**Background**

A state plant-protection service lends spraying equipment to smallholder cooperatives. Knapsack spraying is slow and exposes the workers. The service wants a six-rotor crop-spraying drone and will buy 3,000 a year by open tender. District depots will repair them for years with hand tools.

**Goals**

- Carry 10 litres (10 kg) of liquid and spray at least 4 L/min through flat fans at 3 bar.
- Thrust of at least 1.8 times the full take-off weight, for gusts.
- Hover with a full tank on 4,050 W at 44.4 V, for at least 7 minutes with a fifth of the charge left.
- No more than 2.2 m over the rotor tips in flight.
- In transport, no more than 1,100 x 950 x 600 mm. One person makes it ready within five minutes, without tools.
- No more than 20 kg with its battery and an empty tank, so that two people can lift it.
- Filled from an open can through a mouth at least 80 mm wide.
- A damaged arm, rotor or leg can be replaced by itself.

**Constraints**

- Battery: the service's own packs, 44.4 V and 16 Ah, 163 x 224 x 70 mm, 4.2 kg, with a QS10 anti-spark plug. They are changed in the field.
- Landings load the gear with three times the full weight, at worst on one side.
- Crop chemicals, sun, dust, rain and washing with a hose, at 0 to 40 °C.
- Price aim: US$4,500 each, without packs and charger.
- The maker produces plastic and light-metal goods. Its toolroom builds no moulds with unscrewing cores or slanting slides.

**Design reasoning**

**What has to leave the ground**

I budget 15.4 kg dry with the battery. My sum of the pieces runs about 2 kg higher, so I size the drive for 27.6 kg at take-off. That is 271 N, or 45 N a rotor in hover.

The 2.2 m limit would allow six rotors of 654 mm with 118 mm between discs. They would draw less power, but with hinges 330 mm out the longer arms would stow about 985 mm wide, over the 950 allowed. I take 584 mm propellers on a 702 mm radius, which span 1,404 + 584 = 1,988 mm.

A rotor then hovers at about 4,150 rpm and 1.27 N m. That is 552 W at the shaft and 650 W electric at 85% efficiency. Thrust goes with speed squared, so 6,000 rpm gives 45 x (6,000/4,150)² = 94 N and asks for 2.65 N m. A direct-drive outrunner of 180 rpm/V gives 0.053 N m per ampere, so 53 A yields 2.8 N m. Its 80 A controller covers that, and no reducer is needed.

**Getting two metres into a pickup**

Detachable arms would mean parting a power plug and a wet hose at every field. Arms that fold down would bring the end of each pod 372 + 45 = 417 mm below the hinge, which is the whole height of the arm plane. So the arms swing sideways about vertical pivots 330 mm out. Each turns 114 degrees and snaps into a clip on the next hinge, and its blades fold back along it. The price is an order of work: the neighbouring arm must swing 30 degrees aside before a hinge can be locked.

A latch or pin would leave play at the middle of the arm. Instead, both hinge halves carry one side of an M46 x 3 thread. A ribbed sleeve screws over both in seven turns and seats on an 18-degree cone, which draws them together. The M5 pivot only guides the fold.

At 94 N the inner tube sees 94 x 0.529 = 50 N m where it leaves the body. A 35 mm aluminium 6061 extrusion with a 28 x 26 mm bore has a section modulus of about 2,180 mm³, so it bears 23 MPa. Its flats leave 3.5 to 4.5 mm of wall to tap. The outer tube is carbon fibre, 30 x 27 mm, and bears about 32 MPa across its rivet holes. At 60 g against 105 g for the same tube in aluminium, it saves weight where weight loads the hinge. Inboard, carbon would cost more and couldn't be tapped, so the price aim decides for aluminium there.

**Closing the loads in a plastic body**

Six arms at 3,000 aircraft make 18,000 hinges a year, which pays for moulds. Body, hinges, sleeves and leg fittings are PA6-GF30. Six webs, 59 mm high, run from socket to socket inside the body and close a ring, in which the arms' moments balance. The web in the tail stands further out, at 147 mm, to leave the main lead a free way.

Four of the six sockets would need slanting slides, so all six are bored on an indexing fixture. A bonded collar lines each one. A root cap drives a slit wedge between collar and tube and takes up the play. The inner threads of caps and sleeves are cut on a lathe after moulding. At full thrust I estimate 40 MPa in the worst corner of the body, which is still to be tested.

The canopy is ASA, for the sun. Canopy and body shrink differently, so its six screws stand in radial slots.

**Pods and blades**

The motor mount and its cover are die-cast A380. They carry heat away from stator and controller and keep the bearing seats true, which nylon would not. Two 698 bearings hold an 8 mm shaft. Thrust goes through the shaft's head and a retaining clip into the lower bearing.

At 6,000 rpm a blade of 44 g, with its centre 117 mm out, pulls 0.044 x 628² x 0.117 = 2.0 kN. An overhung M5 screw would bend under that. An 8 mm stainless pin is held in the hub below and a plate above, and bears about 38 MPa in shear at its tapped end. The blades are moulded in PA6-GF30 and gated at the root, so that the fibres lie along the span.

**Liquid, legs and battery**

A separate spray boom would need its own fold. Four nozzles hang under the front and side arms on sprung rods instead, 186 mm above the ground. At 1.2 L/min each they spray 4.8 L/min, and the pump gives 5 L/min at 3.5 bar. Across the flight path they stand at ±351 and ±702 mm, so the middle gap is twice the outer ones.

The tank is rotationally moulded HDPE with 3 mm walls. At 3,000 a year this avoids a costlier blow mould. It hangs between the legs on slotted clamps, with the pump in a bay beneath and the battery on a plate above. Two straps free the pack, which slides out toward the tail. The filler stands ahead of the pack.

Legs and skids share one 18 x 1.5 mm tube, another choice for price. Three times the weight on one skid gives 406 N a leg. Its lever to the seat's lower end is 126 mm: 51 N m on 296 mm³ is 173 MPa, plus 5 from the push along the tube, under the 240 or so of 6061-T6.

**Wires, building and repair**

The main lead is 4 AWG for 96 A and ends on a heavy-copper board with a plug for each arm. Two 12 AWG wires and a signal lead run through each arm, with slack at the hinge. The compass sits in the nose, away from the board. The anti-spark plug is the only isolator, and the model has no main fuse. That saves weight and cost, but leaves a short in the main lead to the pack's own protection. If that fails, the lead can burn, so protection of the main lead is missed until a fuse sits right at its socket. The fuse must carry about 300 A for seconds at full thrust and break a short at the full pack's 12 x 4.2 = 50.4 V. It must be fitted before release, and two things must be worked out first: the pack's short-circuit current, which the fuse has to break, and a holder with its joints in the 175 mm of stiff lead between socket and body.

Inserts, camera, board and leg seats go into the body first, then legs, lower cover and skids. Arms and finished pods follow, then the equipped tank, whose clamps are tightened on the legs only once it has settled. Rods, hoses, deck and canopy come next, and propellers and battery last. Screws and plugs let a depot change one outer arm with its pod, one propeller or one leg.

**Check against the brief**

- 10 litres: about 13 L gross before walls and recesses; to be confirmed by filling.
- Spray: 4.8 L/min against 4 by nozzle rating. Hose losses and evenness across the middle gap are to be tested.
- Thrust: 6 x 94 / 271 = 2.1 times the weight against 1.8; met by calculation, to be tested on a stand.
- Hover power: 6 x 650 W plus about 120 W for pump and electronics is 4,020 W against 4,050. The margin is thin, and it goes in the heat: air at 40 °C is 8% thinner than at 15 °C and takes about 4% more rotor power, some 4,190 W in all, a miss. The take-off mass must come down by about 0.7 kg before release, and the power is then to be tested.
- Hover time: 0.8 x 16 Ah / 91 A = 8.4 minutes against 7; to be tested with the power.
- Span: met, 1,988 mm against 2,200.
- Transport size: met, about 945 x 860 x 500 mm against 1,100 x 950 x 600.
- Readiness: no tools needed; the five minutes are to be tested.
- Mass: met at the 15.4 kg budget, and still met at the higher sum of about 17.6 kg, against 20.
- Filler mouth: met, 94 mm against 80. The nose and camera overhang its rear half, so the can must come from the front.
- Separate replacement: met; an outer tube comes with its bonded hinge half.
- Battery: met; the plate and straps fit the pack, and the main lead ends in the matching socket.
- Landing: the leg tube holds, and so does the skid with its load at the middle of the pads (406 N x 84 mm, 115 MPa). At their outer ends, 160 mm out, it would bear 219 MPa, too near the 240 to count as shown, so a thicker skid wall has to be worked out; the nylon seats, tees and the body's floor are to be tested.
- Environment: to be tested. HDPE and stainless steel suit it, but nylon and ASA must be tried against the chemicals, and the hinges have no seals against grit and washing; wiper rings for their sleeves are still to be designed.
- Price: not costed; the parts and work must be added up against the US$4,500 before release. Cut threads, shared tube, aluminium inner arms and the rotationally moulded tank serve it.

design.py (build123d, millimetres) builds the pieces and their assembly, and ends with product, the parts list, where each made piece names the folder of its shop programs. Its other words: bodies: what moves as one, the first standing still; joins: how the copies of a body hold; joints: a tree, each at 0 in the pose drawn; stops: copies that meet at the end of a range; order: each copy with the way it comes from, and how far; show: about six seconds of the product at work; slings: cloth or cord fast to two bodies; limbs: a latch, tab or flap that bends as part of its piece; carries: the load of its use; yearly: how many are made in a year; spec: the ratings, loads, sizes and flows of such a product; drives: what moves each axis; tools: tool points with their payload; balances: it walks, flies, swims or balances; harnesses: wires and cables with their ends, holds and runs, cut to length. Part 1 of 4:

FILE: design.py
"""Folding six-rotor crop sprayer with a 10 litre tank, drawn with arms and blades stowed. The nose points to -y."""

import functools
import math

from build123d import *


DRAFT = 1
CAST_DRAFT = 2
SHUT_OFF_DRAFT = 4  # where the halves of a die shut on each other
LEAD_IN = 0.6
GRIP = 0.09  # collets, and snug seats that a screw or barb holds
STRETCH = 0.5  # press fits in rubber and foam
CLEAR = {3: 3.4, 4: 4.5, 5: 5.5}  # clearance holes, ISO 273 medium
LOW = (Align.CENTER, Align.CENTER, Align.MIN)
HIGH = (Align.CENTER, Align.CENTER, Align.MAX)

# Axes
ARM_Z = 417
ARM_ANGLES = [300, 240, 180, 120, 60, 0]  # M1 to M6; the odd ones turn anticlockwise
SPRAY_ARMS = [1, 2, 3, 6]
ROTOR_R = 702
HINGE_R = 330
PIVOT_Y = 28
FOLD = 114
FOLD_ASIDE = 30
BLADE_PIVOT_R = 22
BLADE_FOLD = 92
BLADE_SWING = (190, 206)  # until the trailing edge meets a hub screw, or the leading edge a post

# Body and canopy, from the middle of the arm plane
FACE_R = 162
FACE_HALF = 31
FACE_LONG_HALF = 43
WAIST = (123, 67)
NOSE = (20, 169)
WALL = 3
WALL_DRAFT = 2
RIM_INSET = 2.6
FLOOR_Z = -42
CHINE = (6, 8)
SEAL_Z = 31
SPONGE = (3, 2)  # closed-cell seals, free and fitted
LEDGE_Z = SEAL_Z + SPONGE[1]
SKIRT_Z = 26
RIM_Z = 36
CANOPY_WALL = 2.4
CANOPY_SCREW_R = 146
CANOPY_BOSS_Z = 34.5
CANOPY_WASHER = (7, 3.2, 0.5)
CANOPY_SLOT = 0.8  # along the radius, for the scatter of the canopy's and the body's shrinkage
CANOPY_RECESS_D = CANOPY_WASHER[0] + 1  # the washer follows its screw along the slot
CANOPY_SEATS = {300: 43, 240: 43, 180: 38.5, 120: 38.5, 60: 38.5, 0: 38.5}
SPINE = [(-174, 39, 34.5, 35), (-120, 45, 54, 58), (-60, 49, 68.5, 74), (0, 50, 73, 79), (60, 49, 68.5, 74), (120, 45, 54, 58), (174, 39, 34.5, 35)]  # y, half width, edge and crown heights
CHEEK = [(-170, 98, 27, 31), (-124, 101, 36.5, 51), (-70, 97, 47, 65), (-25, 91, 53, 71), (20, 85, 55, 71)]  # y, outer edge, its height, inner height
FLANK = [(-90, 90, 36, 50), (-30, 98, 44, 63), (40, 96, 45, 65.5), (100, 88, 41, 56), (168, 80, 27, 33)]
FLANK_NOTCH = ((74, 42, 55), (0.8, 0.6, 1), (1, 0.23, 1))  # its inner corner, and the ways that its two bevels face
CHEEK_END = (53, 0, 68)
SOCKET_D = 42
ROOT_THREAD = (45, 2, 42.8)  # diameter, pitch and core; the threads of root caps and lock sleeves are cut instead of moulded on unscrewing cores
THREAD_PLAY = 0.4  # on the diameter of threads in nylon
SOCKET_END = 97
SOCKET_FACE = 157.5
STUB_END = 173.5
WEDGE = (4, 1.5, 10)  # length in the collar and beyond it, and the angle of its cone
VAULT_D = 44.6
ROOT_SCREW_R = 120
ROOT_SCREW_Z = 24.2
ROOT_WASHER = (9, 4.3, 0.8)
VAULT_RIBS = (108, ROOT_SCREW_R, 134, 146)
WEB = (103, 2)  # the webs between the vaults: distance from the middle, and thickness at the top
TAIL_WEB = (147, 2.8)  # behind the grommets, so that the leads have a free way to the board, and thicker for its longer span
WEB_Z = 20
ROOT_CAP_L = 15
ORING_CORD = 2
DECK_SCREW_R = 104
DECK_Z = 28
BOSS_HOLE = (4, DECK_Z - 9)  # diameter and floor of the insert holes on the vaults
DECK_T = 2
DECK_WAIST = 58
DECK_WING = (118, 48, 74)  # width, length and middle
COMPASS_Y = -128  # on a tongue in the nose, away from the power wiring
COMPASS_D = 44
BOARD_R = 68
BOARD_Z = -28
BOARD_T = 2
BOARD_SCREWS = [(x, y) for x in (-50, 50) for y in (-29, 29)]
MOTOR_PLUG_R = 48
MAIN_LANDS = (11, 23)
TERMINAL = (13, 8)  # width and height
TERMINAL_PINS = (1.6, 2.54, 5)  # hole, pitch and pins a row
LUG_T = 1.2
ACCESSORY_PLUGS = {"J8": (0, 56), "J9": (-9, 56), "J10": (12, 56), "J11": (0, -56)}  # pump, power module, receiver, camera
HATCH = (84, 114, 15)  # width, length and middle
HATCH_SCREWS = [(x, y) for x in (-49, 49) for y in (-44, 62)]
HATCH_DEPTH = 7
HATCH_CORNER = 10
HATCH_SEAL_W = 3.5
GROMMETS = [(-14, 132), (14, 132)]
GROMMET_HOLE = 22
GROMMET_BORES = (17, 5.5)  # main lead, spray lead
CAMERA_Z = 3
CAMERA_SCREW_X = 13
CAMERA_GASKET = (34, 19, 1.5)
CAMERA_POCKET = 1
TAIL_WINDOW = [(-8, -8), (8, -8), (12, 8), (-12, 8)]

# Arms, from the hinge
INNER_D = 35
INNER_BORE = (28, 26, 7)  # width, height and corner: its flats leave walls thick enough to tap
INNER_START = SOCKET_END + WALL
INNER_L = HINGE_R - WALL - INNER_START
TUBE_PLAY = 0.2
ROOT_PLAY = 0.1
CAP_PLAY = 0.8
HINGE_SOCKET_L = 72
HINGE_FACE = 1
HINGE_BORE = 27
ROOT_BORE = 28
LINER_D = 39
ARM_BORE = [(ROOT_BORE, SOCKET_END - 2), (LINER_D, INNER_START), (ROOT_THREAD[0] + 1, SOCKET_FACE)]  # diameter and floor
HINGE_SCREWS = (-60, -34)
HINGE_SCREW_R = 22
LUG_Z = (17, 24)
KNUCKLE_R = 6.2
KNUCKLE_WEB = 6
PIVOT_HOLE = 5.2
NEST_D = 35
NEST_END = 128
CORE_SHIFT = 1.6  # the cable way is widened toward the threaded side, to even out the wall
RIVET = (4, 8, 1.4)  # shank, head and its height: two rivets clock and hold the bonded tube, and their heads stop the parked sleeve
RIVET_X = 121
RIVET_HOLE = 4.1
LOCK_D = 46
LOCK_CORE = 42.8
LOCK_PITCH = 3
LOCK_SPAN = (9, 47)
LOCK_THREAD_L = 21
LOCK_CONE = (4, 18)  # length and angle: the sleeve seats on it and draws both hinge halves together
SLEEVE_L = 50
SLEEVE_PARK = 66
OUTER_D = 30
OUTER_BORE = 27
OUTER_START = 43
OUTER_L = 290
CLIP_BOLT = (-8, -31)
CLIP_T = 12
JAW_T = 3
JAW_HEAD = 6
JAW_ROOT = 38  # from the clip's bolt
JAW_SLIT = 3
JAW_WRAP = 30  # past the tube's crown: a catch of 2 mm that lets go at about 24 N when the nylon is moist, 37 N when dry
JAW_GIVE = 3.7
INNER_CLIP_R = 235
OUTER_CLIP_X = 152
HOSE_D = 8
HOSE_CLIP_W = 8
CLIP_NECK = 12
CLIP_SCREW_X = 5
HOSE_DROP = 16  # from a tube's skin to the middle of its hose

# Pods, from where the rotor axis meets the arm axis
POD_R = 37.5
POD_WALL = 2.5
POD_Z = (-18, 10)
POD_NOSE = (45, 19)
POD_SCREWS = [(x, y) for x in (-22.5, 22.5) for y in (-22.5, 22.5)]
NECK_D = 36
NECK_END = -84
NECK_STOP = OUTER_START + OUTER_L + HINGE_R - ROTOR_R
NECK_SCREWS = [(-76, -22), (-56, -22)]
NECK_PIN = (-66, 21)  # place and seat of the screw whose tip clocks the pod in a hole of the tube
NECK_EARS = (-9, 6)
NECK_EAR_W = 8.6  # each ear runs into the cooling ribs beside it
NECK_SLIT_L = 36
CABLE_WAY_Z = -3
POD_TAP_DEPTH = 8
LENS = (30, 12)
LENS_Z = -5
TOWER_D = 24
BEARING = (8, 19, 6)  # 698
BEARING_SEAT = BEARING[1] - 0.015  # N7
BEARING_Z = (8, 24)
STATOR = (62, 15)
STATOR_Z = 14.5
PHASE_X = 21
PHASE_GROMMET = (10.5, 7.5)  # hole and bore
BELL_D = 70
YOKE_BORE = 67
SPIGOT_D = YOKE_BORE - 0.04  # bonded
YOKE_Z = (12, 33)
BELL_Z = (31, 38)
BELL_VENT_Z = 34.3
SHAFT_HEAD = (12, 2.5)
SHAFT_END = 5
JOURNAL = BEARING[0] - 0.008  # g5: the unbalance turns with the shaft, so the outer rings are pressed and the inner ones slide
JOURNAL_END = BELL_Z[0] - 0.5
WAVE_WASHER = (11.4, 8.2, 0.25, 1.25)  # size, strip and drawn height; from 1.6 free it preloads both bearings with about 25 N
SHAFT_PRESS = 0.04
CLIP_Z = BEARING_Z[0] + 0.05
CLIP_GROOVE = (7, 0.95)  # DIN 6799
HUB_SCREWS = [(x, y) for x in (-10, 10) for y in (-5, 5)]
HUB_POSTS = [(0, -5), (0, 5)]
POST_TAP_DEPTH = 6.5
HUB_W = 20
BLADE_PIVOTS = [(0, BLADE_PIVOT_R), (0, -BLADE_PIVOT_R)]
HUB_FACE = 43
BLADE_ROOT = (24, 9.2, 6.5)  # the eye's diameter, its depth round the pin and at the rim
BLADE_HEEL = -11.7  # a flat for the gate
PIN_D = 8  # the pin lies in reamed holes of hub and plate, and takes the blade's pull of 2 kN at full speed in double shear
PIN_PRESS = 0.04
PIN_PLAY = 0.04
PIN_HEAD = (10, 1.2)
PIN_TAP = (5, 9)  # thread and depth
HUB_GAP = 11
BLADE_WASHER = (15, 8.4, 0.5)
BLADE_SPRING = (0.4, 1)  # strip and drawn height; from 1.5 free it presses with about 60 N, for 0.2 N m of friction
HUB_TOP = HUB_FACE + HUB_GAP
BLADE_Z = HUB_TOP - BLADE_WASHER[2] - BLADE_ROOT[1] / 2
HUB_PLATE_T = 2.5
PIN_L = HUB_TOP + HUB_PLATE_T - BELL_Z[1]
BLADE_PITCH = 224
BLADE = [  # station, leading and trailing edge, thickness, share of the pitch angle, share of the shank's full section
    (0, 11, -11, 5.8, 0, 1), (14, 13, -15, 6.2, 0.04, 1), (40, 15, -26, 6.2, 0.62, 0.4), (62, 16, -34, 4.8, 1, 0),
    (110, 16, -30, 4, 1, 0), (170, 13, -23, 3.2, 1, 0), (230, 9, -16, 2.4, 1, 0), (270, 6, -10, 1.8, 1, 0)]
BLADE_STEP = 10
AEROFOIL = [(0, 0, 0), (0.04, 0.42, 0.55), (0.15, 0.82, 0.88), (0.31, 1, 0.98), (0.5, 0.9, 1), (0.69, 0.62, 0.98), (0.85, 0.32, 0.88), (0.96, 0.09, 0.55), (1, 0, 0)]  # share of the chord, and of the thickness in wing and shank
BLADE_EDGE = 0.9
BLADE_CAMBER = 0.3
POD_COVER_T = 3
POD_BOTTOM = -26
POD_FINS = [(0, 68), (7, 66), (14, 62), (21, 36), (28, 38), (35, 32)]  # place and length
POD_DRAINS = [(-31.5, 0), (31.5, 0)]
DRAIN_D = 3
ESC = (36, 32, 13)
ESC_X = 8
TRAY_H = 3

# Drop rods, from the pod's underside
ROD_D = 16
ROD_WALL = 1
ROD_TOP = -18
ROD_L = 140
ROD_ROOT_L = 50
ROD_SCREW_Y = 15
ROD_FLANGE_T = 5
ROD_SPACER = (5, 4.2, 0.8)  # diameter, length and brim: the screws clamp through it
ROD_ROOT_D = 20.5
ROD_PIN_Z = -28
FEED_D = 6
FEED_WALL = 1
FEED_BEND_Z = -72
FEED_BEND_R = 18
FEED_ANGLE = 50
FEED_TAIL = 28
FEED_DEPTH = 16  # in its push-in sockets, past collet and O-ring
FEED_SLOT_L = 50
FEED_SLOT_W = 6.4
NOZZLE_L = 22
NOZZLE_SCREW = (14, 5)

# Landing gear
LEG_D = 18
LEG_WALL = 1.5
LEG_Y = 59
SPLAY = 22
SKID_X = 254
SKID_L = 470
PAD = (33, 162)
PAD_END = 240
SKID_Z = PAD[0] / 2
LEG_SPAN = (ARM_Z + FLOOR_Z - SKID_Z) / math.cos(math.radians(SPLAY))  # skid axis to floor
SEAT_X = SKID_X - LEG_SPAN * math.sin(math.radians(SPLAY))
LEG_START = 19
LEG_L = 355
COLLAR_D = 24
SLIT = 1.6
EAR_R = 14
EAR_HALF = 6
SEAT_T = 4
SEAT_WASHER = (9, 4.3, 0.8)
SEAT_L = 50
SEAT_INSERT = (5.6, 8)  # its hole and length; the 6.3 knurl melts into the wall
SEAT_HEEL = -35
SEAT_EARS = (-27, -43)
SEAT_SCREWS = [(x, y) for x in (-29, -10) for y in (-19, 19)]
TEE_L = 42
TEE_HALF = 16
TEE_EAR_Z = 35
TEE_SCREW_Z = 14
CLAMP_AT = 204  # up the leg
CLAMP_EARS = (-8, 8)
CLAMP_HALF = 15
CLAMP_REACH = 24
CLAMP_SCREW_Y = 20
CLAMP_SLOT = 4  # for the scatter of the tank's shrinkage
HOSE_TIE_AT = 245
LEG_CLIP_AT = 305
HOLDER_AT = 318
TEE_FITTING_D = 14
MAIN_PLUG = (36, 17)  # QS10
HOLDER_REACH = 30.5

# Tank and what it carries, from the ground
TANK_Z = (110, 266)
TANK_WALL = 3
TANK_CORNER = 10
FILLER_Y = -196
FILLER_D = 100
NECK_PITCH = 4
SPOUT_Z = 252
SPOUT_R = 69
SPOUT_ROOT_Y = -134.7
GUSSET_TIP = (60, -198, 228)
GUSSET_CORNER = 5
FILLER_TOP = 272
CAP_T = 3
FILLER_CAP_DEPTH = 19
VENT_D = 8
VENT_Z = 8
TETHER = (14, 2)
TETHER_R = 74
OUTLET_Y = -88
OUTLET_D = 40
RIDGE = 2  # the caps' threads are cut instead of moulded on unscrewing cores
RIDGE_PLAY = 0.5
RIDGE_TIP = 0.7
RIDGE_FLANK = 20
RIDGE_TOP = -6.5
GROOVE_FLOOR = 1.1
GROOVE_TOP = RIDGE_TOP + 0.36  # the gasket holds the cap's flank against the neck's
CAP_RELIEF = (6, 0.4)  # width, and distance from the crown
OUTLET_END = 94
OUTLET_CAP_DEPTH = 16
OUTLET_BOSS = 9
STRAINER_D = 30
SUCTION_D = 12
OUTLET_GASKET = (3, 2.6)  # free and fitted
PUMP = (76, 123, 52)
PUMP_Y = 84
PUMP_BAY_Z = 124
PUMP_SCREWS = [(x, PUMP_Y + y) for x in (-31, 31) for y in (-14, 36)]
INSERT_D = 10
INSERT_FLANGE = (16, 3)
PLATE = (184, 256, 2)
PLATE_Z = TANK_Z[1] + INSERT_FLANGE[1]
PLATE_SCREWS = [(x, y) for x in (-45, 45) for y in (-119, 119)]
BATTERY = (163, 224, 70)  # it slides out toward the tail, under the leads
BATTERY_Z = PLATE_Z + PLATE[2]
STRAP = (25, 1.5)
STRAP_Y = 92

# Bought units
CAMERA = (94, 27, 24)
LAMP_X = 33
LAMP_D = 16
CONTROLLER = (48, 76, 17)
PORT_Z = 7
PORTS = {"GNSS": (1, -30), "M1": (1, -20), "M6": (1, -10), "M5": (1, 0), "PUMP": (1, 10), "FLOW": (1, 20), "RADIO": (1, 30),
         "CAN": (-1, -30), "M2": (-1, -20), "M3": (-1, -10), "M4": (-1, 0), "LIGHT": (-1, 20), "POWER": (-1, 30)}  # side and place on the controller
SMALL_MODULE = (36, 30, 13)  # power module, receiver and hub
MODULE_AT = (23, 75)
TAIL_LIGHT = (28, 20, 7)
PLUG_L = 24
PUMP_AXIS_Z = -28
PUMP_PORT_Y = -48
METER = (18, 42)
ELBOW = (11, 26)
ELBOW_STUD_L = 16
TEE_PORT = 20
STEM_L = 12
PORT_FACE = 20
STUD_HEX = (19, 4.5)  # the shoulder of an M12 x 1.5 fitting, which holds its O-ring
STUD_GROOVE = (17.2, 1.55)
OUTLET_NUT = (17, 5)
PUMP_TEE_X = 14
PUMP_SOCKET = (32, 50, PUMP_AXIS_Z)  # the mouth of its M12 socket
METER_SOCKET = (-METER[0], 20, 5)  # the mouth of its M8 socket
REDUCER_L = 20


def tan(degrees):
    return math.tan(math.radians(degrees))


def polar(radius, degrees, aside=0):
    """The point at that radius and angle, and so far to the left of it."""
    c, s = math.cos(math.radians(degrees)), math.sin(math.radians(degrees))
    return (radius * c - aside * s, radius * s + aside * c)


def rim(inset):
    """The plan of body and canopy, anticlockwise, so far inside the canopy's edge."""
    quarter = [(FACE_R, FACE_HALF), WAIST, polar(FACE_R, 60, -FACE_HALF), polar(FACE_R, 60, FACE_LONG_HALF), NOSE]
    half = quarter + [(-x, y) for x, y in reversed(quarter)]
    corners = [Vector(p) for p in half + [(-x, -y) for x, y in half]]
    moved = []
    for before, here, after in zip(corners[-1:] + corners, corners, corners[1:] + corners):
        a, b = (Vector(0, 0, 1).cross(side).normalized() for side in (here - before, after - here))
        moved.append(tuple(here + (a + b) * (inset / (1 + a.dot(b))))[:2])
    return moved


def wall_inset(z):
    """How far the body's drafted wall lies inside the canopy's edge at that height."""
    return RIM_INSET + (SEAL_Z - z) * tan(WALL_DRAFT)


def tiers(*levels):
    """A faceted solid through outlines, each given as (height, corners)."""
    with BuildPart() as solid:
        for z, corners in levels:
            with BuildSketch(Plane.XY.offset(z)):
                Polygon(*corners, align=None)
        loft(ruled=True)
    return solid.part


def turned(profile, axis=Axis.Z):
    """A solid of revolution from (radius, station) corners, about Z or X."""
    with BuildPart() as solid:
        with BuildSketch(Plane.XZ):
            with BuildLine():
                Polyline(*(profile if axis == Axis.Z else [(x, r) for r, x in profile]), close=True)
            make_face()
        revolve(axis=axis)
    return solid.part


def boss(d, root, top, draft=DRAFT):
    """A round boss along Z that has its diameter at the top and widens toward the root."""
    return turned([(0, root), (d / 2 + abs(top - root) * tan(draft), root), (d / 2, top), (0, top)])


def pad(length, width, root, top, draft=DRAFT):
    """A rib or pad along Z that has its size at the top and widens toward the root."""
    grow = abs(top - root) * tan(draft)
    return tiers(*((z, [(sx * (length / 2 + g), sy * (width / 2 + g)) for sx, sy in ((1, 1), (-1, 1), (-1, -1), (1, -1))]) for z, g in ((root, grow), (top, 0))))


def rod(d, start, end, axis=Axis.Z):
    return turned([(0, start), (d / 2, start), (d / 2, end), (0, end)], axis)


def socket_bore(d, floor, mouth, axis=Axis.Z):
    """A blind bore with a lead-in at its mouth."""
    lead = math.copysign(LEAD_IN, mouth - floor)
    return turned([(0, floor), (d / 2, floor), (d / 2, mouth - lead), (d / 2 + LEAD_IN, mouth), (0, mouth)], axis)


def tapped_hole(d, pitch, depth):
    """A blind thread down from z = 0, over its deeper core hole."""
    core, floor = (d - pitch) / 2, -depth - 3 * pitch
    return turned([(0, 0), (d / 2, 0), (d / 2, -depth), (core, -depth), (core, floor), (0, floor - core / tan(59))])


def cored_hole(d, half):
    """A hole along Z from two tapered pins that meet in the middle."""
    return turned([(0, -half), (d / 2 + half * tan(0.6), -half), (d / 2, 0), (d / 2 + half * tan(0.6), half), (0, half)])


def end_wall(side):
    """The outside of the nose (-1) or tail (1) wall at the camera's height: x across, y up, z outward."""
    return Plane((0, side * (NOSE[1] - wall_inset(CAMERA_Z)), CAMERA_Z), x_dir=(-side, 0, 0), z_dir=(0, side, -tan(WALL_DRAFT)))


DECK_SCREWS = [polar(DECK_SCREW_R, angle) for angle in ARM_ANGLES if angle % 180]
SEAT_INSERTS = [(sx * (SEAT_X + x), sy * LEG_Y + y) for sx in (1, -1) for sy in (-1, 1) for x, y in SEAT_SCREWS]


# Body


def body_skin():
    chine_z = FLOOR_Z + CHINE[1]
    return tiers((FLOOR_Z, rim(wall_inset(chine_z) + CHINE[0])), (chine_z, rim(wall_inset(chine_z))), (SEAL_Z, rim(RIM_INSET)))


def body_room(wall=WALL):
    chine_z = FLOOR_Z + CHINE[1] + wall / 3
    top = SEAL_Z + 5
    return tiers((FLOOR_Z + wall, rim(wall_inset(chine_z) + CHINE[0] + wall / 2)), (chine_z, rim(wall_inset(chine_z) + wall)), (top, rim(wall_inset(top) + wall)))


def arm_socket():
    """One arm's vault, with the bosses that stand on it."""
    with BuildPart() as socket:
        add(rod(VAULT_D, SOCKET_END - 2, FACE_R, Axis.X))
        with Locations(((SOCKET_END + FACE_R) / 2, 0, 0)):
            add(pad(FACE_R - SOCKET_END + 4, VAULT_D, FLOOR_Z + 1, 0))
        split(bisect_by=Plane((SOCKET_END, 0, 0), z_dir=(1, 0, -tan(DRAFT))))
        add(body_room(WALL / 2), mode=Mode.INTERSECT)
        with Locations((ROOT_SCREW_R, 0)):
            add(boss(10, 15, ROOT_SCREW_Z))
        with Locations((CANOPY_SCREW_R, 0)):
            add(boss(8, 15, CANOPY_BOSS_Z))
    return socket.part


def ring_web(radius, thickness, angle):
    """A web from one vault to the next. The six close a ring, in which the arms' bending moments balance each other."""
    with BuildPart() as web:
        with Locations(Rot(0, 0, angle)), Locations((radius, 0)):
            add(pad(thickness, 2 * (radius * tan(30) - WALL), FLOOR_Z + 1, WEB_Z, 0.6))
        add(body_room(WALL / 2), mode=Mode.INTERSECT)
    return web.part


def vault_pockets():
    """The room under a vault, open from below and crossed by the ribs that carry the collar."""
    width = LINER_D - 0.4
    with BuildPart() as pockets:
        add(rod(width, SOCKET_END, FACE_R, Axis.X))
        with Locations(((SOCKET_END + FACE_R) / 2, 0, 0)):
            add(pad(FACE_R - SOCKET_END, width, FLOOR_Z - 1, 0))
        split(bisect_by=Plane((INNER_START + 1, 0, 0), z_dir=(1, 0, -tan(DRAFT))))
        split(bisect_by=Plane((SOCKET_FACE - 2.5, 0, 0), z_dir=(-1, 0, -tan(0.6))))
        with Locations(*[(x, 0) for x in VAULT_RIBS]):
            add(pad(2.6, VAULT_D, 20, -ROOT_SCREW_Z, 0.6), mode=Mode.SUBTRACT)
        with Locations((ROOT_SCREW_R, 0)):
            add(boss(9, 20, -ROOT_SCREW_Z, 0.6), mode=Mode.SUBTRACT)
        with Locations((FACE_R, 0)):
            add(pad(20, width + 0.4, FLOOR_Z - 1, -28))
    return pockets.part


def arm_bore():
    """Cable way, the seat of the collar and its spot face."""
    ends = [floor for _, floor in ARM_BORE[1:]] + [FACE_R]
    return turned([(0, ARM_BORE[0][1]), *((d / 2, x) for (d, floor), end in zip(ARM_BORE, ends) for x in (floor, end)), (0, FACE_R)], Axis.X)


def camera_holes():
    with BuildSketch() as holes:
        Circle(6.5)
        with GridLocations(2 * CAMERA_SCREW_X, 0, 2, 1):
            Circle(CLEAR[3] / 2)
    return holes.sketch


def body_moulding():
    inside = FLOOR_Z + WALL
    with BuildPart() as body:
        add(body_skin())
        with Locations(*[(x, side * (NOSE[1] - 9.5 - max(abs(x) - NOSE[0], 0) * 0.3)) for x in range(-35, 36, 10) for side in (-1, 1)]):
            add(pad(3, 7, FLOOR_Z + CHINE[1], FLOOR_Z + 0.5))  # ribs on the chine
        add(body_room(), mode=Mode.SUBTRACT)
        with PolarLocations(0, 6):
            add(arm_socket())
        with Locations(*DECK_SCREWS):
            add(boss(8, 15, DECK_Z))
        with Locations(*BOARD_SCREWS):
            add(boss(8, inside - 1, BOARD_Z))
        with Locations(*HATCH_SCREWS):
            add(boss(8, inside - 1, FLOOR_Z + 9))
        with Locations(*SEAT_INSERTS):
            add(boss(11.5, inside - 1, FLOOR_Z + 12))
        add(ring_web(*TAIL_WEB, 90))
        for angle in (30, 150, 210, 270, 330):  # webs and floor ribs; the tail bay stays open for the main lead
            add(ring_web(*WEB, angle))
            with Locations(Rot(0, 0, angle)):
                with Locations((116, 0) if angle == 270 else (103, 0)):
                    add(pad(76 if angle == 270 else 50, 1.8, inside - 1, inside + 8))
        with PolarLocations(0, 6):
            add(vault_pockets(), mode=Mode.SUBTRACT)
        with PolarLocations(ROOT_SCREW_R, 6):
            add(cored_hole(4.2, ROOT_SCREW_Z), mode=Mode.SUBTRACT)
        with Locations(*[(*p, BOSS_HOLE[1]) for p in DECK_SCREWS + [polar(CANOPY_SCREW_R, a) for a in ARM_ANGLES]], *[(*p, BOARD_Z - 10) for p in BOARD_SCREWS]):
            Cylinder(BOSS_HOLE[0] / 2, 16, align=LOW, mode=Mode.SUBTRACT)  # for M3 inserts
        with Locations(*[(*p, FLOOR_Z) for p in HATCH_SCREWS]):
            Cylinder(2, 7, align=LOW, mode=Mode.SUBTRACT)
        with Locations(*[(*p, FLOOR_Z) for p in SEAT_INSERTS]):
            Cylinder(SEAT_INSERT[0] / 2, SEAT_INSERT[1] + 2, align=LOW, mode=Mode.SUBTRACT)  # for M4 inserts
        with BuildSketch(Plane.XY.offset(FLOOR_Z)):
            with Locations((0, HATCH[2])):
                RectangleRounded(*HATCH[:2], HATCH_CORNER)
            with Locations(*GROMMETS):
                Circle(GROMMET_HOLE / 2)
        extrude(amount=WALL, mode=Mode.SUBTRACT)
        extrude(end_wall(-1) * camera_holes(), WALL + 1, dir=(0, 1, 0), mode=Mode.SUBTRACT)
        with BuildSketch(end_wall(-1)):
            SlotOverall(CAMERA_GASKET[0] + 1, CAMERA_GASKET[1] + 1)
        extrude(amount=CAMERA_POCKET, dir=(0, 1, 0), mode=Mode.SUBTRACT)
        with BuildSketch(end_wall(1)):
            Polygon(*TAIL_WINDOW, align=None)
        extrude(amount=WALL + 1, dir=(0, -1, 0), mode=Mode.SUBTRACT)
    return body.part


def make_body():
    with BuildPart() as body:
        add(body_moulding())
        with PolarLocations(0, 6):
            add(arm_bore(), mode=Mode.SUBTRACT)  # bored instead of formed by slanting slides
    return body.part


GLAND_R = INNER_D / 2 + 0.8 * ORING_CORD
GLAND_FLOOR = STUB_END - WEDGE[0] - 1.4 * ORING_CORD


def socket_collar_form(foot_bore, mouth_bore):
    """A closed liner that carries the tube all along its socket; its threaded mouth holds the O-ring and the cone for the wedge."""
    spigot, crest = LINER_D / 2 - 0.1, ROOT_THREAD[0] / 2
    foot, recess, top = (r - SOCKET_FACE for r in (INNER_START + 0.1, GLAND_FLOOR, STUB_END))
    return turned([(foot_bore / 2, foot), (spigot - 0.4, foot), (spigot, foot + 0.4), (spigot, 0), (crest, 0), (crest, top - LEAD_IN), (crest - LEAD_IN, top),
                   (GLAND_R + WEDGE[0] * tan(WEDGE[2]), top), (GLAND_R, top - WEDGE[0]), (GLAND_R, recess), (mouth_bore / 2, recess)])


def make_socket_collar():
    # Bonded and sealed into the body, pinned through its screw holes until the bond has set, instead of moulded with it
    with BuildPart() as collar:
        add(socket_collar_form(INNER_D + ROOT_PLAY, INNER_D + ROOT_PLAY))
        with Locations(Pos(0, 0, ROOT_SCREW_R - SOCKET_FACE) * Rot(90, 0, 0)):
            Hole(2.1)
    return collar.part


def make_root_wedge():
    """A slit cone that the root cap drives between collar and tube, so that the arm has no play."""
    length, bore = sum(WEDGE[:2]), INNER_D / 2
    crown = GLAND_R + (length - 0.8) * tan(WEDGE[2])
    with BuildPart() as wedge:
        add(turned([(bore + 0.3, 0), (GLAND_R, 0), (crown, length - 0.8), (crown, length), (bore, length), (bore, 0.5)]))
        with Locations((0, bore)):
            Box(2, 10, 3 * length, mode=Mode.SUBTRACT)
    return wedge.part


def panel(rows, middle=False):
    """A crowned panel of the canopy with a bevelled edge, lofted from nose to tail."""
    base, inner = 20, 35
    with BuildPart() as solid:
        for y, x, edge, crown in rows:
            foot = x + edge - base
            with BuildSketch(Plane.XZ.offset(-y)):
                with BuildLine():
                    if middle:
                        ThreePointArc((-x, edge), (0, crown), (x, edge))
                        Polyline((x, edge), (foot, base), (-foot, base), (-x, edge))
                    else:
                        ThreePointArc((inner, crown), ((inner + x) / 2, (crown + edge) / 2 + 1.5), (x, edge))
                        Polyline((x, edge), (foot, base), (inner, base), (inner, crown))
                make_face()
        loft()
    return solid.part


@functools.cache
def canopy_panels():
    """Spine, front cheeks and notched rear flanks."""
    with BuildPart() as cheek:
        add(panel(CHEEK))
        split(bisect_by=Plane(CHEEK_END, z_dir=(0.75, 0.6, 1)), keep=Keep.BOTTOM)
    corner, *bevels = FLANK_NOTCH
    with BuildPart() as notch:
        Box(3 * FACE_R, 3 * FACE_R, FACE_R)
        for facing in bevels:
            split(bisect_by=Plane(corner, z_dir=facing))
    with BuildPart() as flank:
        add(panel(FLANK))
        add(notch.part, mode=Mode.SUBTRACT)
    return [panel(SPINE, middle=True), *(half for side in (cheek, flank) for half in (side.part, side.part.mirror(Plane.YZ)))]


def canopy_form(drop, edge):
    """The canopy's top, lowered by drop and cut off at that inset."""
    top = 90
    bounds = tiers((SKIRT_Z, rim(edge)), (top, rim(edge + (top - SKIRT_Z) * tan(4))))
    with BuildPart() as form:
        add(tiers((SKIRT_Z - 1, rim(-1)), (RIM_Z - drop - 3.4, rim(-1)), (RIM_Z - drop + 0.3, rim(2.2)), (RIM_Z + 7 - drop, [(0.55 * x, 0.55 * y) for x, y in rim(-1)])))
        for piece in canopy_panels():
            with Locations((0, 0, -drop)):
                add(piece)
        add(bounds, mode=Mode.INTERSECT)
    return form.part


def canopy_hollow():
    with BuildPart() as hollow:
        add(canopy_form(CANOPY_WALL, RIM_INSET + 2.5))
        add(tiers((SKIRT_Z, rim(RIM_INSET - 0.6)), (LEDGE_Z, rim(RIM_INSET - 0.3))))
    return hollow.part


def make_canopy():
    with BuildPart() as canopy:
        add(canopy_form(0, 0))
        add(canopy_hollow(), mode=Mode.SUBTRACT)
        for angle, seat in CANOPY_SEATS.items():
            place = Rot(0, 0, angle) * Pos(CANOPY_SCREW_R, 0)
            with Locations(place):
                add(turned([(0, CANOPY_BOSS_Z), (4, CANOPY_BOSS_Z), (5.3, seat - 1.5), (5.2, seat), (0, seat)]))
                add(boss(CANOPY_RECESS_D, seat + 8, seat, 10), mode=Mode.SUBTRACT)
            with BuildSketch(place * Pos(0, 0, CANOPY_BOSS_Z)):
                SlotCenterToCenter(CANOPY_SLOT, CLEAR[3])
            extrude(amount=seat - CANOPY_BOSS_Z, mode=Mode.SUBTRACT)
    return canopy.part


def make_canopy_seal():
    with BuildPart() as seal:
        with BuildSketch():
            Polygon(*rim(RIM_INSET), align=None)
            Polygon(*rim(RIM_INSET + WALL), align=None, mode=Mode.SUBTRACT)
        extrude(amount=SPONGE[0])
    return seal.part


def make_cover_gasket():
    with BuildPart() as seal:
        with BuildSketch():
            RectangleRounded(HATCH[0] + 2 * HATCH_SEAL_W, HATCH[1] + 2 * HATCH_SEAL_W, HATCH_CORNER + HATCH_SEAL_W)
            RectangleRounded(*HATCH[:2], HATCH_CORNER, mode=Mode.SUBTRACT)
        extrude(amount=SPONGE[0])
    return seal.part


def make_camera_gasket():
    with BuildPart() as seal:
        with BuildSketch():
            SlotOverall(*CAMERA_GASKET[:2])
            add(camera_holes(), mode=Mode.SUBTRACT)
        extrude(amount=CAMERA_GASKET[2])
    return seal.part


def hatch_dish(wall):
    with BuildPart() as dish:
        with BuildSketch(Plane((0, HATCH[2], 0), x_dir=(1, 0, 0), z_dir=(0, 0, -1))):
            RectangleRounded(HATCH[0] + 4 - 2 * wall, HATCH[1] + 4 - 2 * wall, 12 - wall)
        extrude(amount=HATCH_DEPTH - wall, taper=10)
    return dish.part


def make_lower_cover():
    with BuildPart() as cover:
        with BuildSketch():
            with Locations((0, HATCH[2])):
                RectangleRounded(HATCH[0] + 26, HATCH[1] + 18, 6)
        extrude(amount=-2)
        add(hatch_dish(0))
        add(hatch_dish(2), mode=Mode.SUBTRACT)
        with Locations(*HATCH_SCREWS):
            add(boss(6.4, 0, SPONGE[1]))  # stops that set the gasket's squeeze
            Hole(CLEAR[3] / 2)
    return cover.part


def deck_outline():
    with BuildSketch() as outline:
        Rectangle(DECK_WAIST, 2 * DECK_WING[2])
        with GridLocations(0, 2 * DECK_WING[2], 1, 2):
            Rectangle(*DECK_WING[:2])
        Rectangle(COMPASS_D, COMPASS_D / 2 - COMPASS_Y, align=(Align.CENTER, Align.MAX))
        fillet(outline.vertices(), 6)
    return outline.sketch


def make_controller_deck():
    with BuildPart() as deck:
        extrude(deck_outline(), DECK_T)
        with Locations(*DECK_SCREWS):
            Hole(CLEAR[3] / 2)
    return deck.part


def make_distribution_board():
    hole, pitch, count = TERMINAL_PINS
    with BuildPart() as board:
        Cylinder(BOARD_R, BOARD_T, align=LOW)
        with Locations(*BOARD_SCREWS):
            Hole(1.6)
        with Locations((0, MAIN_LANDS[1])), GridLocations(2 * MAIN_LANDS[0], 0, 2, 1), GridLocations(pitch, pitch, count, count):
            Hole(hole / 2)
    return board.part


def lens(window):
    """A lamp window: a face with a bonding flange, and a hollow plug that locates it."""
    with BuildPart() as glass:
        with BuildSketch():
            Polygon(*window, align=None)
            offset(amount=2)
        extrude(amount=2, taper=4)
        with BuildSketch():
            Polygon(*window, align=None)
            offset(amount=-0.1)
            offset(amount=-1.4, mode=Mode.SUBTRACT)
        extrude(amount=-2)
    return glass.part


def make_tail_lens():
    return lens(TAIL_WINDOW)


# Arms


def tube(d, wall, length):
    with BuildPart() as stock:
        with BuildSketch():
            Circle(d / 2)
            Circle(d / 2 - wall, mode=Mode.SUBTRACT)
        extrude(amount=length)
    return stock.part


HINGE_SCREW_PLACES = [Pos(x, 0, 0) * Rot(angle, 0, 0) for x in HINGE_SCREWS for angle in (-90, 0, 90)]


def make_inner_tube():
    with BuildPart() as arm:
        with BuildSketch(Plane.YZ):
            Circle(INNER_D / 2)
            RectangleRounded(*INNER_BORE, mode=Mode.SUBTRACT)
        extrude(amount=INNER_L)
        with Locations((ROOT_SCREW_R - INNER_START, 0)):
            Hole(2)
        with Locations((HINGE_R - INNER_START, 0)), Locations(*HINGE_SCREW_PLACES):
            Cylinder(1.5, INNER_D, align=LOW, mode=Mode.SUBTRACT)
    return arm.part


def root_cap_form(bore):
    depth, mouth, eye = ROOT_CAP_L - WALL, ROOT_THREAD[0] / 2 + LEAD_IN, (INNER_D + CAP_PLAY) / 2
    with BuildPart() as cap:
        add(turned([(eye, depth), (bore / 2, depth), (bore / 2, mouth - bore / 2), (mouth, 0), (25.5, 0), (25.2, ROOT_CAP_L - 1.5), (23.7, ROOT_CAP_L), (eye, ROOT_CAP_L)]))
        with PolarLocations(25.2, 44):
            add(pad(2, 1.8, 0, depth))
    return cap.part


def make_root_cap():
    return root_cap_form(ROOT_THREAD[0])


def cone_radius(x):
    return SOCKET_D / 2 - (x - LOCK_SPAN[1] + LOCK_CONE[0]) * tan(LOCK_CONE[1])


@functools.cache
def lock_thread():
    """The M46 x 3 thread of an arm's lock, with rounded roots and its play, and the smooth nose beyond; each hinge half carries one side of it."""
    start, tip = LOCK_SPAN
    end, crest, root = start + LOCK_THREAD_L, (LOCK_D - THREAD_PLAY) / 2, SOCKET_D / 2 + 0.05
    flank = (LOCK_D - 0.65 * LOCK_PITCH - THREAD_PLAY) / 2
    mouth, foot = (Vector(r, LOCK_PITCH / 4 + (r - flank) * tan(30)) for r in (crest + 0.1, root + 0.25))
    with BuildPart() as groove:
        with BuildLine():
            Helix(LOCK_PITCH, LOCK_PITCH, crest)
        with BuildSketch(Plane.XZ):
            with BuildLine():
                Polyline(foot, mouth, (mouth.X, -mouth.Y), (foot.X, -foot.Y))
                ThreePointArc((foot.X, -foot.Y), (root, 0), foot)
            make_face()
        sweep(is_frenet=True)
    with BuildPart() as thread:
        add(rod(2 * crest, start - 2 * LOCK_PITCH, tip + LOCK_PITCH), rotation=(0, 0, 180))
        for z in range(start - LOCK_PITCH, end + 2, LOCK_PITCH):
            with Locations((0, 0, z)):
                add(groove.part, mode=Mode.SUBTRACT)
        add(turned([(0, start), (crest + 1, start), (crest + 1, end - 1.5), (SOCKET_D / 2, end), (SOCKET_D / 2, tip - LOCK_CONE[0]), (cone_radius(tip), tip), (0, tip)]), mode=Mode.INTERSECT)
    return thread.part.rotate(Axis.Y, 90)


def lock_half(side):
    with BuildPart() as half:
        add(lock_thread())
        if side < 0:
            add(rod(SOCKET_D, HINGE_FACE, LOCK_SPAN[0], Axis.X))
        split(bisect_by=Plane((0, side * 0.3, 0), z_dir=(0, side, 0)))
    return half.part


def hinge_lug():
    """The ribbed plate that carries the pivot on one side and the stowage clip on the other."""
    with BuildPart() as lug:
        with BuildSketch(Plane.XY.offset(LUG_Z[0])) as plan:
            Polygon((CLIP_BOLT[0] + 7, CLIP_BOLT[1] - 7), (HINGE_FACE, 10), (7.2, 22), (7.2, PIVOT_Y + 7.2), (-4, PIVOT_Y + 7.2), (-26, 12), (-17, -6), (CLIP_BOLT[0] - 7, CLIP_BOLT[1] - 7), align=None)
            fillet(plan.vertices(), 6)
        extrude(amount=LUG_Z[1] - LUG_Z[0], taper=DRAFT)
        with BuildSketch(Plane.XY.offset(LUG_Z[1])):
            Polygon((-22, 13), (-15, 13), (-6.5, 24), (-7.5, 28.5), align=None)
            Polygon((-12.5, 13), (-0.5, 13), (5, 23), (-4.3, 23), align=None)
            Polygon((-22, 11), (-15, -3), (-2, -3), (-2, 11), align=None)
            with Locations((CLIP_BOLT[0], -10), (CLIP_BOLT[0], -21.7)):
                Rectangle(11, 9.6)
        extrude(amount=-4, mode=Mode.SUBTRACT)
    return lug.part


def nest(play):
    """The slight cone on which the moving half lies in the fixed half's shell."""
    return turned([(0, HINGE_FACE), (NEST_D / 2 + play, HINGE_FACE), (NEST_D / 2 + 0.5 + play, LOCK_SPAN[1]), (0, LOCK_SPAN[1])], Axis.X)


def hinge_socket_core():
    return turned([(0, -HINGE_SOCKET_L), (INNER_D / 2 + 0.7, -HINGE_SOCKET_L), (INNER_D / 2, 0.7 - HINGE_SOCKET_L), (INNER_D / 2 - 0.7, -WALL), (0, -WALL)], Axis.X)


def fixed_hinge_moulding():
    with BuildPart() as hinge:
        add(rod(SOCKET_D, -HINGE_SOCKET_L, HINGE_FACE, Axis.X))
        add(lock_half(-1))
        add([hinge_lug(), hinge_lug().mirror(Plane.XY)])
        for angle, reach in ((-90, 26), (90, 23)):  # webs between the lugs
            with Locations(Pos(-11, 0, 0) * Rot(angle, 0, 0)):
                add(pad(3, 2 * LUG_Z[0] + 2, 0, reach))
        with Locations(*HINGE_SCREW_PLACES):
            add(boss(8, INNER_D / 2, HINGE_SCREW_R, 5))
        with Locations((sum(HINGE_SCREWS) / 2, 0)):
            add(boss(12, INNER_D / 2, HINGE_SCREW_R + 0.5, 5))
        add(hinge_socket_core(), mode=Mode.SUBTRACT)
        add(nest(0.15), mode=Mode.SUBTRACT)
        add(turned([(0, -WALL), (HINGE_BORE / 2, -WALL), (HINGE_BORE / 2 + 0.3, -1), (HINGE_BORE / 2 + 1.5, HINGE_FACE), (0, HINGE_FACE)], Axis.X), mode=Mode.SUBTRACT)
        with Locations(*HINGE_SCREW_PLACES):
            Cylinder(1.6, HINGE_SCREW_R, align=LOW, mode=Mode.SUBTRACT)
        with Locations((0, PIVOT_Y), CLIP_BOLT):
            Hole(PIVOT_HOLE / 2)
    return hinge.part


def make_fixed_hinge():
    with BuildPart() as hinge:
        add(fixed_hinge_moulding())
        add(rod(INNER_D + TUBE_PLAY, -HINGE_SOCKET_L, -WALL, Axis.X), mode=Mode.SUBTRACT)
    return hinge.part


def thread_coring():
    return Pos(0, CORE_SHIFT) * turned([(0, HINGE_FACE), (OUTER_D / 2 + 0.2, HINGE_FACE), (OUTER_D / 2 - 0.3, OUTER_START), (0, OUTER_START)], Axis.X)


def moving_hinge_moulding():
    half = LUG_Z[0] - 0.2
    with BuildPart() as hinge:
        add(nest(0), rotation=(90, 0, 0))
        add(turned([(0, LOCK_SPAN[1]), (NEST_D / 2, LOCK_SPAN[1]), (NEST_D / 2, NEST_END - 1), (NEST_D / 2 - LEAD_IN, NEST_END), (0, NEST_END)], Axis.X))
        add(lock_half(1))
        with Locations((0, 2.5 * CORE_SHIFT)):
            add(rod(NEST_D - 3, KNUCKLE_WEB, LOCK_SPAN[0], Axis.X))
        for top in (-half, half):
            with Locations((HINGE_FACE + 0.3 + KNUCKLE_WEB / 2, PIVOT_Y / 2 + 3)):
                add(pad(KNUCKLE_WEB, PIVOT_Y - 6, 0, top, 0.6))
            with Locations((0, PIVOT_Y)):
                add(boss(2 * KNUCKLE_R, 0, top, 0.6))
            with Locations((HINGE_FACE + KNUCKLE_WEB / 2, PIVOT_Y - 7.2)):
                add(pad(1.6, 6.4, top, math.copysign(1.2, top), 0.6), mode=Mode.SUBTRACT)
        with Locations((0, PIVOT_Y)):
            add(cored_hole(PIVOT_HOLE - 0.6, half), mode=Mode.SUBTRACT)
        waist = OUTER_D / 2 - 0.7
        add(turned([(0, HINGE_FACE), (waist + 1.7, HINGE_FACE), (waist + 0.5, HINGE_FACE + 2), (waist, OUTER_START), (OUTER_D / 2, NEST_END - 0.7), (OUTER_D / 2 + 0.7, NEST_END), (0, NEST_END)], Axis.X), mode=Mode.SUBTRACT)
        add(thread_coring(), mode=Mode.SUBTRACT)
    return hinge.part


def make_moving_hinge():
    with BuildPart() as hinge:
        add(moving_hinge_moulding())
        add(rod(OUTER_D + TUBE_PLAY, OUTER_START, NEST_END, Axis.X), mode=Mode.SUBTRACT)
        with Locations((0, PIVOT_Y)):
            Hole(PIVOT_HOLE / 2)
        with Locations((RIVET_X, 0)):
            Hole(RIVET_HOLE / 2)
    return hinge.part


SLEEVE_THREAD_L = LOCK_THREAD_L + 1.5 * LOCK_PITCH  # with its relief
SLEEVE_SHOULDER = LOCK_SPAN[1] - LOCK_SPAN[0] + 1


def lock_sleeve_form(bore):
    core, neck, seat = LOCK_CORE / 2, NEST_D / 2 + 0.2, cone_radius(LOCK_SPAN[0] + SLEEVE_SHOULDER)
    inside = [(neck + 0.2, SLEEVE_L), (neck, SLEEVE_SHOULDER + LEAD_IN), (neck + LEAD_IN, SLEEVE_SHOULDER), (seat, SLEEVE_SHOULDER), (core, SLEEVE_SHOULDER - (core - seat) / tan(LOCK_CONE[1])), (core, 2), (LOCK_D / 2 + 0.4, 0)]
    with BuildPart() as sleeve:
        add(turned([(25.6, 0), (25.1, SLEEVE_SHOULDER - 6), (21.2, SLEEVE_SHOULDER + 2), (20.6, SLEEVE_SHOULDER + 3), (20.4, SLEEVE_L), *inside]))
        add(rod(bore, 0, SLEEVE_THREAD_L), mode=Mode.SUBTRACT)
        for first in range(0, 360, 90):  # four fields of grip ribs
            with PolarLocations(25.2, 7, first, 70):
                add(pad(2, 1.6, 0, SLEEVE_SHOULDER - 7, 0.6))
        with PolarLocations(20.4, 45, 4):  # fine ribs round the neck
            add(pad(1.2, 1.2, SLEEVE_SHOULDER + 1, SLEEVE_L - 1))
    return sleeve.part


def make_lock_sleeve():
    return lock_sleeve_form(LOCK_D)


FOLDED = Pos(0, PIVOT_Y, 0) * Rot(0, 0, FOLD) * Pos(0, -PIVOT_Y, 0)
CLIP_PLACE = Pos(*CLIP_BOLT) * Rot(0, 0, FOLD - 150)

CLIP_REACH = ((Pos(HINGE_R, 0, 0) * CLIP_PLACE).inverse() * Rot(0, 0, -60) * Pos(HINGE_R, 0, 0) * FOLDED).position.X  # from its bolt to the stowed tube


def make_stowage_clip():
    """A ribbed bracket with a saddle for the next arm's tube, between two jaws on spring leaves."""
    seat, back, half, web = OUTER_D / 2, OUTER_D / 2 + JAW_HEAD, CLIP_T / 2, 1.2
    at = lambda angle: Vector(CLIP_REACH, 0) + Vector(polar(seat, angle))
    catch, saddle = at(90 - JAW_WRAP), seat - JAW_SLIT
    lip = catch + Vector(polar(8, 30))
    with BuildPart() as clip:
        with BuildSketch():
            with BuildLine():
                ThreePointArc(at(180), at(160), at(135))
                Polyline(at(135), (at(135).X, saddle), (JAW_ROOT, saddle))
                ThreePointArc((JAW_ROOT, saddle), (JAW_ROOT - JAW_SLIT / 2, seat - JAW_SLIT / 2), (JAW_ROOT, seat))
                Line((JAW_ROOT, seat), at(90))
                ThreePointArc(at(90), at(90 - JAW_WRAP / 2), catch)
                Polyline(catch, lip, (lip.X, back - 1.5), (catch.X, back - 3.6), (CLIP_REACH, back), (CLIP_REACH - 5, back), (CLIP_REACH - 10, seat + JAW_T),
                         (JAW_ROOT, seat + JAW_T), (JAW_ROOT - 7, back), (14, back), (12, LUG_Z[0]), (-5, LUG_Z[0]), (-5, 0))
                mirror(about=Plane.XZ)
            make_face()
        extrude(amount=half, taper=DRAFT)
        with Locations((8.5, 0)), GridLocations(0, 10, 1, 3):
            add(pad(7.3, 7.3, half, web), mode=Mode.SUBTRACT)
        with Locations((23, 0)), GridLocations(9.5, 9.5, 2, 4):
            add(pad(7.3, 7.3, half, web), mode=Mode.SUBTRACT)
        with Locations((39.5, 0)), GridLocations(0, 10.5, 1, 2):
            add(pad(10.6, 8.3, half, web), mode=Mode.SUBTRACT)
        with Locations((CLIP_REACH - 2, 0)), GridLocations(0, seat + back, 1, 2):
            add(pad(5, 2, half, web), mode=Mode.SUBTRACT)
        mirror(about=Plane.XY)
        add(cored_hole(PIVOT_HOLE, LUG_Z[0]), rotation=(90, 0, 0), mode=Mode.SUBTRACT)
    return clip.part


def tube_clip(tube_d, eye):
    """A slit ring on a tube with a second eye beside it; one screw between the two draws both shut."""
    drop = tube_d / 2 + HOSE_DROP
    half = HOSE_CLIP_W / 2
    with BuildPart() as clip:
        add(boss(tube_d + 4.4, 0, half))
        with Locations((drop, 0)):
            add(boss(eye + 4, 0, half))
        with Locations((drop - HOSE_DROP / 2, 0)):
            add(pad(HOSE_DROP, CLIP_NECK - 0.2, 0, half))
        mirror(about=Plane.XY)
        with Locations(Pos(tube_d / 2 + CLIP_SCREW_X, 0) * Rot(90, 0, 0)):
            add(rod(6, -CLIP_NECK / 2 - 2, CLIP_NECK / 2))
            Hole(1.2)
            Cylinder(1.6, CLIP_NECK, align=LOW, mode=Mode.SUBTRACT)
        Hole(tube_d / 2)
        with Locations((drop, 0)):
            Hole(eye / 2)
            Box(2 * drop, 1.2, 2 * HOSE_CLIP_W, mode=Mode.SUBTRACT)
    return clip.part


def make_inner_hose_clip():
    return tube_clip(INNER_D, HOSE_D)


def make_outer_hose_clip():
    return tube_clip(OUTER_D, HOSE_D)


def make_leg_clip():
    return tube_clip(LEG_D, TEE_FITTING_D)


# Pods


def pod_form(wall):
    """The round case of a pod with its lamp nose, widest at the open underside."""
    with BuildPart() as form:
        top = POD_Z[1] - wall
        add(turned([(0, POD_Z[0]), (POD_R - wall, POD_Z[0]), (POD_R - wall - (top - POD_Z[0]) * tan(CAST_DRAFT), top), (0, top)]))
        with BuildSketch(Plane.XY.offset(POD_Z[0])):
            with Locations((POD_NOSE[0] / 2, 0)):
                RectangleRounded(POD_NOSE[0] - 2 * wall, 2 * (POD_NOSE[1] - wall), 4 - wall)
        extrude(amount=top - 4 - POD_Z[0], taper=CAST_DRAFT)
    return form.part


LENS_FACE = Plane((POD_NOSE[0] - (LENS_Z - POD_Z[0]) * tan(CAST_DRAFT), 0, LENS_Z), x_dir=(0, 1, 0), z_dir=(1, 0, tan(CAST_DRAFT)))
NECK_SHOULDER = Plane((-POD_R - 6, 0, 0), z_dir=(1, 0, tan(SHUT_OFF_DRAFT)))
TOWER_TOP = BEARING_Z[1] + BEARING[2]


def cable_way():
    return Pos(0, 0, CABLE_WAY_Z) * turned([(0, NECK_STOP), (10, NECK_STOP), (9.5, -30), (0, -30)], Axis.X)


def neck_slit():
    return Pos(NECK_END, -20, 0) * Rot(0, 90, 0) * pad(1.5, 20, 0, NECK_SLIT_L)


def neck_room():
    """The hollow of the shoulder that joins neck and case, up to the case's ceiling."""
    return Pos(6.5 - POD_R, 0) * pad(10, NECK_D - 4, POD_Z[0], POD_Z[1] - POD_WALL, CAST_DRAFT)


def motor_mount_casting():
    with BuildPart() as mount:
        add(pod_form(0))
        with Locations((-POD_R, 0)):
            add(pad(14, NECK_D + 1, *POD_Z, CAST_DRAFT))
        split(bisect_by=NECK_SHOULDER)
        split(bisect_by=Plane(NECK_SHOULDER.origin, z_dir=(1, 0, -tan(CAST_DRAFT))))
        add(turned([(0, NECK_END), (NECK_D / 2, NECK_END), (NECK_D / 2, -POD_R), (0, -POD_R + 1)], Axis.X))
        for x in range(NECK_END + 3, -42, 5):  # cooling ribs
            add(turned([(0, x - 1.6), (NECK_D / 2 + 1.5, x - 0.8), (NECK_D / 2 + 1.5, x + 0.8), (0, x + 1.6)], Axis.X))
        for top in NECK_EARS:
            with Locations(*NECK_SCREWS):
                add(boss(9, 0, top, CAST_DRAFT))
                with Locations((0, 5)):
                    add(pad(NECK_EAR_W, 10, 0, top, CAST_DRAFT))
        with Locations((NECK_PIN[0], 0)):
            add(boss(9, 0, NECK_PIN[1], CAST_DRAFT))
        add(pod_form(POD_WALL), mode=Mode.SUBTRACT)
        add(neck_room(), mode=Mode.SUBTRACT)
        add(boss(TOWER_D + 4, POD_Z[1] - 1, STATOR_Z, CAST_DRAFT))
        add(boss(TOWER_D + 0.6, STATOR_Z, TOWER_TOP, 1.5))
        seat, shoulder = BEARING[1] / 2, BEARING[1] / 2 - 1.3
        add(turned([(0, POD_Z[1] - POD_WALL), (seat - 0.4, POD_Z[1] - POD_WALL), (seat - 0.7, BEARING_Z[0] + BEARING[2] - 0.4), (shoulder, BEARING_Z[0] + BEARING[2] - 0.4), (shoulder + 0.4, BEARING_Z[1] + 0.4), (seat - 0.7, BEARING_Z[1] + 0.4), (seat - 0.4, TOWER_TOP), (0, TOWER_TOP)]), mode=Mode.SUBTRACT)
        add(turned([(0, NECK_END), (OUTER_D / 2 + LEAD_IN, NECK_END), (OUTER_D / 2 - 0.3, NECK_END + LEAD_IN + 0.3), (OUTER_D / 2 - 1.3, NECK_STOP), (0, NECK_STOP)], Axis.X), mode=Mode.SUBTRACT)
        add([cable_way(), neck_slit()], mode=Mode.SUBTRACT)
        with Locations((PHASE_X, 0)):
            add(boss(PHASE_GROMMET[0], POD_Z[1], POD_Z[1] - POD_WALL, 5), mode=Mode.SUBTRACT)
        with Locations(*POD_SCREWS):
            add(boss(7.4, POD_Z[1] - 1, POD_Z[0], 1.5))
        with PolarLocations(POD_R - 4, 4, 45):
            add(pad(3.6, 8, POD_Z[1] - 1, POD_Z[0], 1.5))
        with BuildSketch(LENS_FACE):
            Rectangle(*LENS)
        extrude(amount=POD_WALL + 1, dir=(-1, 0, 0), mode=Mode.SUBTRACT)
    return mount.part


def make_motor_mount():
    with BuildPart() as mount:
        add(motor_mount_casting())
        with Locations((0, 0, STATOR_Z)):
            add(tube(TOWER_D + 6, 3, TOWER_TOP), mode=Mode.SUBTRACT)
        add(socket_bore(BEARING_SEAT, BEARING_Z[1], TOWER_TOP), mode=Mode.SUBTRACT)
        add(socket_bore(BEARING_SEAT, BEARING_Z[0] + BEARING[2], POD_Z[1] - POD_WALL), mode=Mode.SUBTRACT)
        add(rod(OUTER_D, NECK_END, NECK_STOP, Axis.X), mode=Mode.SUBTRACT)
        with Locations(*NECK_SCREWS):
            add(rod(4, NECK_EARS[0], 0), mode=Mode.SUBTRACT)
            add(rod(CLEAR[4], 0, NECK_EARS[1]), mode=Mode.SUBTRACT)
        with Locations((NECK_PIN[0], 0)):
            add(rod(4, 0, NECK_PIN[1]), mode=Mode.SUBTRACT)
        with Locations(*[(*p, POD_Z[0]) for p in POD_SCREWS]):
            Cylinder(1.5, POD_TAP_DEPTH, align=LOW, mode=Mode.SUBTRACT)
            Cylinder(1.25, POD_TAP_DEPTH + 2, align=LOW, mode=Mode.SUBTRACT)
    return mount.part


def pod_cover_casting():
    under, bottom = -POD_COVER_T, POD_BOTTOM - POD_Z[0]
    with BuildPart() as cover:
        add(turned([(0, 0), (POD_R, 0), (POD_R - 1, under), (0, under)]))
        with BuildSketch(Plane((1.5, 0, 0), x_dir=(1, 0, 0), z_dir=(0, 0, -1))):
            RectangleRounded(2 * POD_NOSE[0] - 3, 2 * POD_NOSE[1], 4)
        extrude(amount=POD_COVER_T, taper=3)
        for x, length in POD_FINS:
            with Locations(*{(x, 0), (-x, 0)}):
                add(pad(1.5, length, under, bottom, 3))
        with GridLocations(0, 2 * ROD_SCREW_Y, 1, 2):
            add(boss(7, under, bottom, 3))
        with Locations((ESC_X, 0)):  # tray for the controller
            add(pad(ESC[0] + 4.5, ESC[1] + 4.5, 0, TRAY_H, 3))
            add(pad(ESC[0] + 0.4, ESC[1] + 0.4, TRAY_H, 0, 5), mode=Mode.SUBTRACT)
    return cover.part


def make_pod_cover():
    with BuildPart() as cover:
        add(pod_cover_casting())
        with Locations(*POD_SCREWS):
            Hole(CLEAR[3] / 2)
        with GridLocations(0, 2 * ROD_SCREW_Y, 1, 2):
            Hole(1.5)
        with Locations(*POD_DRAINS):
            Hole(DRAIN_D / 2)
    return cover.part


def make_pod_lens():
    return lens([(sx * LENS[0] / 2, sy * (LENS[1] / 2 - 0.1)) for sx, sy in ((1, 1), (-1, 1), (-1, -1), (1, -1))])


def bell_form(stock):
    """The rotor's cap, with that much stock on spigot, bore and seat. It is shut on top, and throws air and water out through slots under its rim."""
    low, top = BELL_Z
    lip, spigot, bore, rim_r = YOKE_Z[1], SPIGOT_D / 2, BEARING[0] / 2, BELL_D / 2
    with BuildPart() as bell:
        add(turned([(bore - 1.6 * stock, low), (14.5, low), (15.5, BELL_VENT_Z), (spigot - 2.5, BELL_VENT_Z), (spigot - 2, low - 1), (spigot - 0.4 + stock, low - 1), (spigot + stock, low - 0.6), (spigot + 1.3 * stock, lip - stock),
                    (rim_r, lip - stock), (rim_r, top - 2.3), (rim_r - 1, top - 1.6), (16, top - 1.6), (15, top), (bore - 0.6 * stock, top)]))
        with PolarLocations(spigot, 12, 15):
            add(pad(8, 6, low - 1, BELL_VENT_Z, 5), mode=Mode.SUBTRACT)
    return bell.part


def make_rotor_bell():
    with BuildPart() as bell:
        add(bell_form(0))
        with Locations(*HUB_SCREWS):
            Hole(1.5)
    return bell.part


def make_rotor_shaft():
    r, seat, head, groove = JOURNAL / 2, (BEARING[0] + SHAFT_PRESS) / 2, SHAFT_HEAD[0] / 2, CLIP_GROOVE[0] / 2
    clip, top = CLIP_Z, BELL_Z[1] + SHAFT_HEAD[1]
    return turned([(0, SHAFT_END), (r - 0.5, SHAFT_END), (r, SHAFT_END + 0.5), (r, clip - CLIP_GROOVE[1]), (groove, clip - CLIP_GROOVE[1]), (groove, clip), (r, clip), (r, JOURNAL_END), (seat, JOURNAL_END + 0.3), (seat, BELL_Z[1]), (head, BELL_Z[1]), (head, top), (0, top)])


def propeller_hub_casting():
    seat = BELL_Z[1]
    with BuildPart() as hub:
        with BuildSketch(Plane.XY.offset(seat)):
            SlotCenterToCenter(2 * BLADE_PIVOT_R, HUB_W, rotation=90)
        extrude(amount=HUB_FACE - seat, taper=3)
        with BuildSketch(Plane.XY.offset(seat)):
            RectangleRounded(*(2 * v + 8 for v in HUB_SCREWS[-1]), 4)
        extrude(amount=HUB_FACE - seat, taper=3)
        with Locations(*HUB_POSTS):
            add(boss(6.2, HUB_FACE, HUB_TOP, CAST_DRAFT))
        add(pad(2.4, 2 * HUB_POSTS[1][1], HUB_FACE, HUB_TOP - 1, CAST_DRAFT))
        add(boss(SHAFT_HEAD[0] + 0.1, seat, seat + SHAFT_HEAD[1] + 0.3, 3), mode=Mode.SUBTRACT)  # pilot on the shaft's head
        with Locations(*HUB_SCREWS):
            add(boss(CLEAR[3] - 0.1, HUB_FACE, seat, 3), mode=Mode.SUBTRACT)
    return hub.part
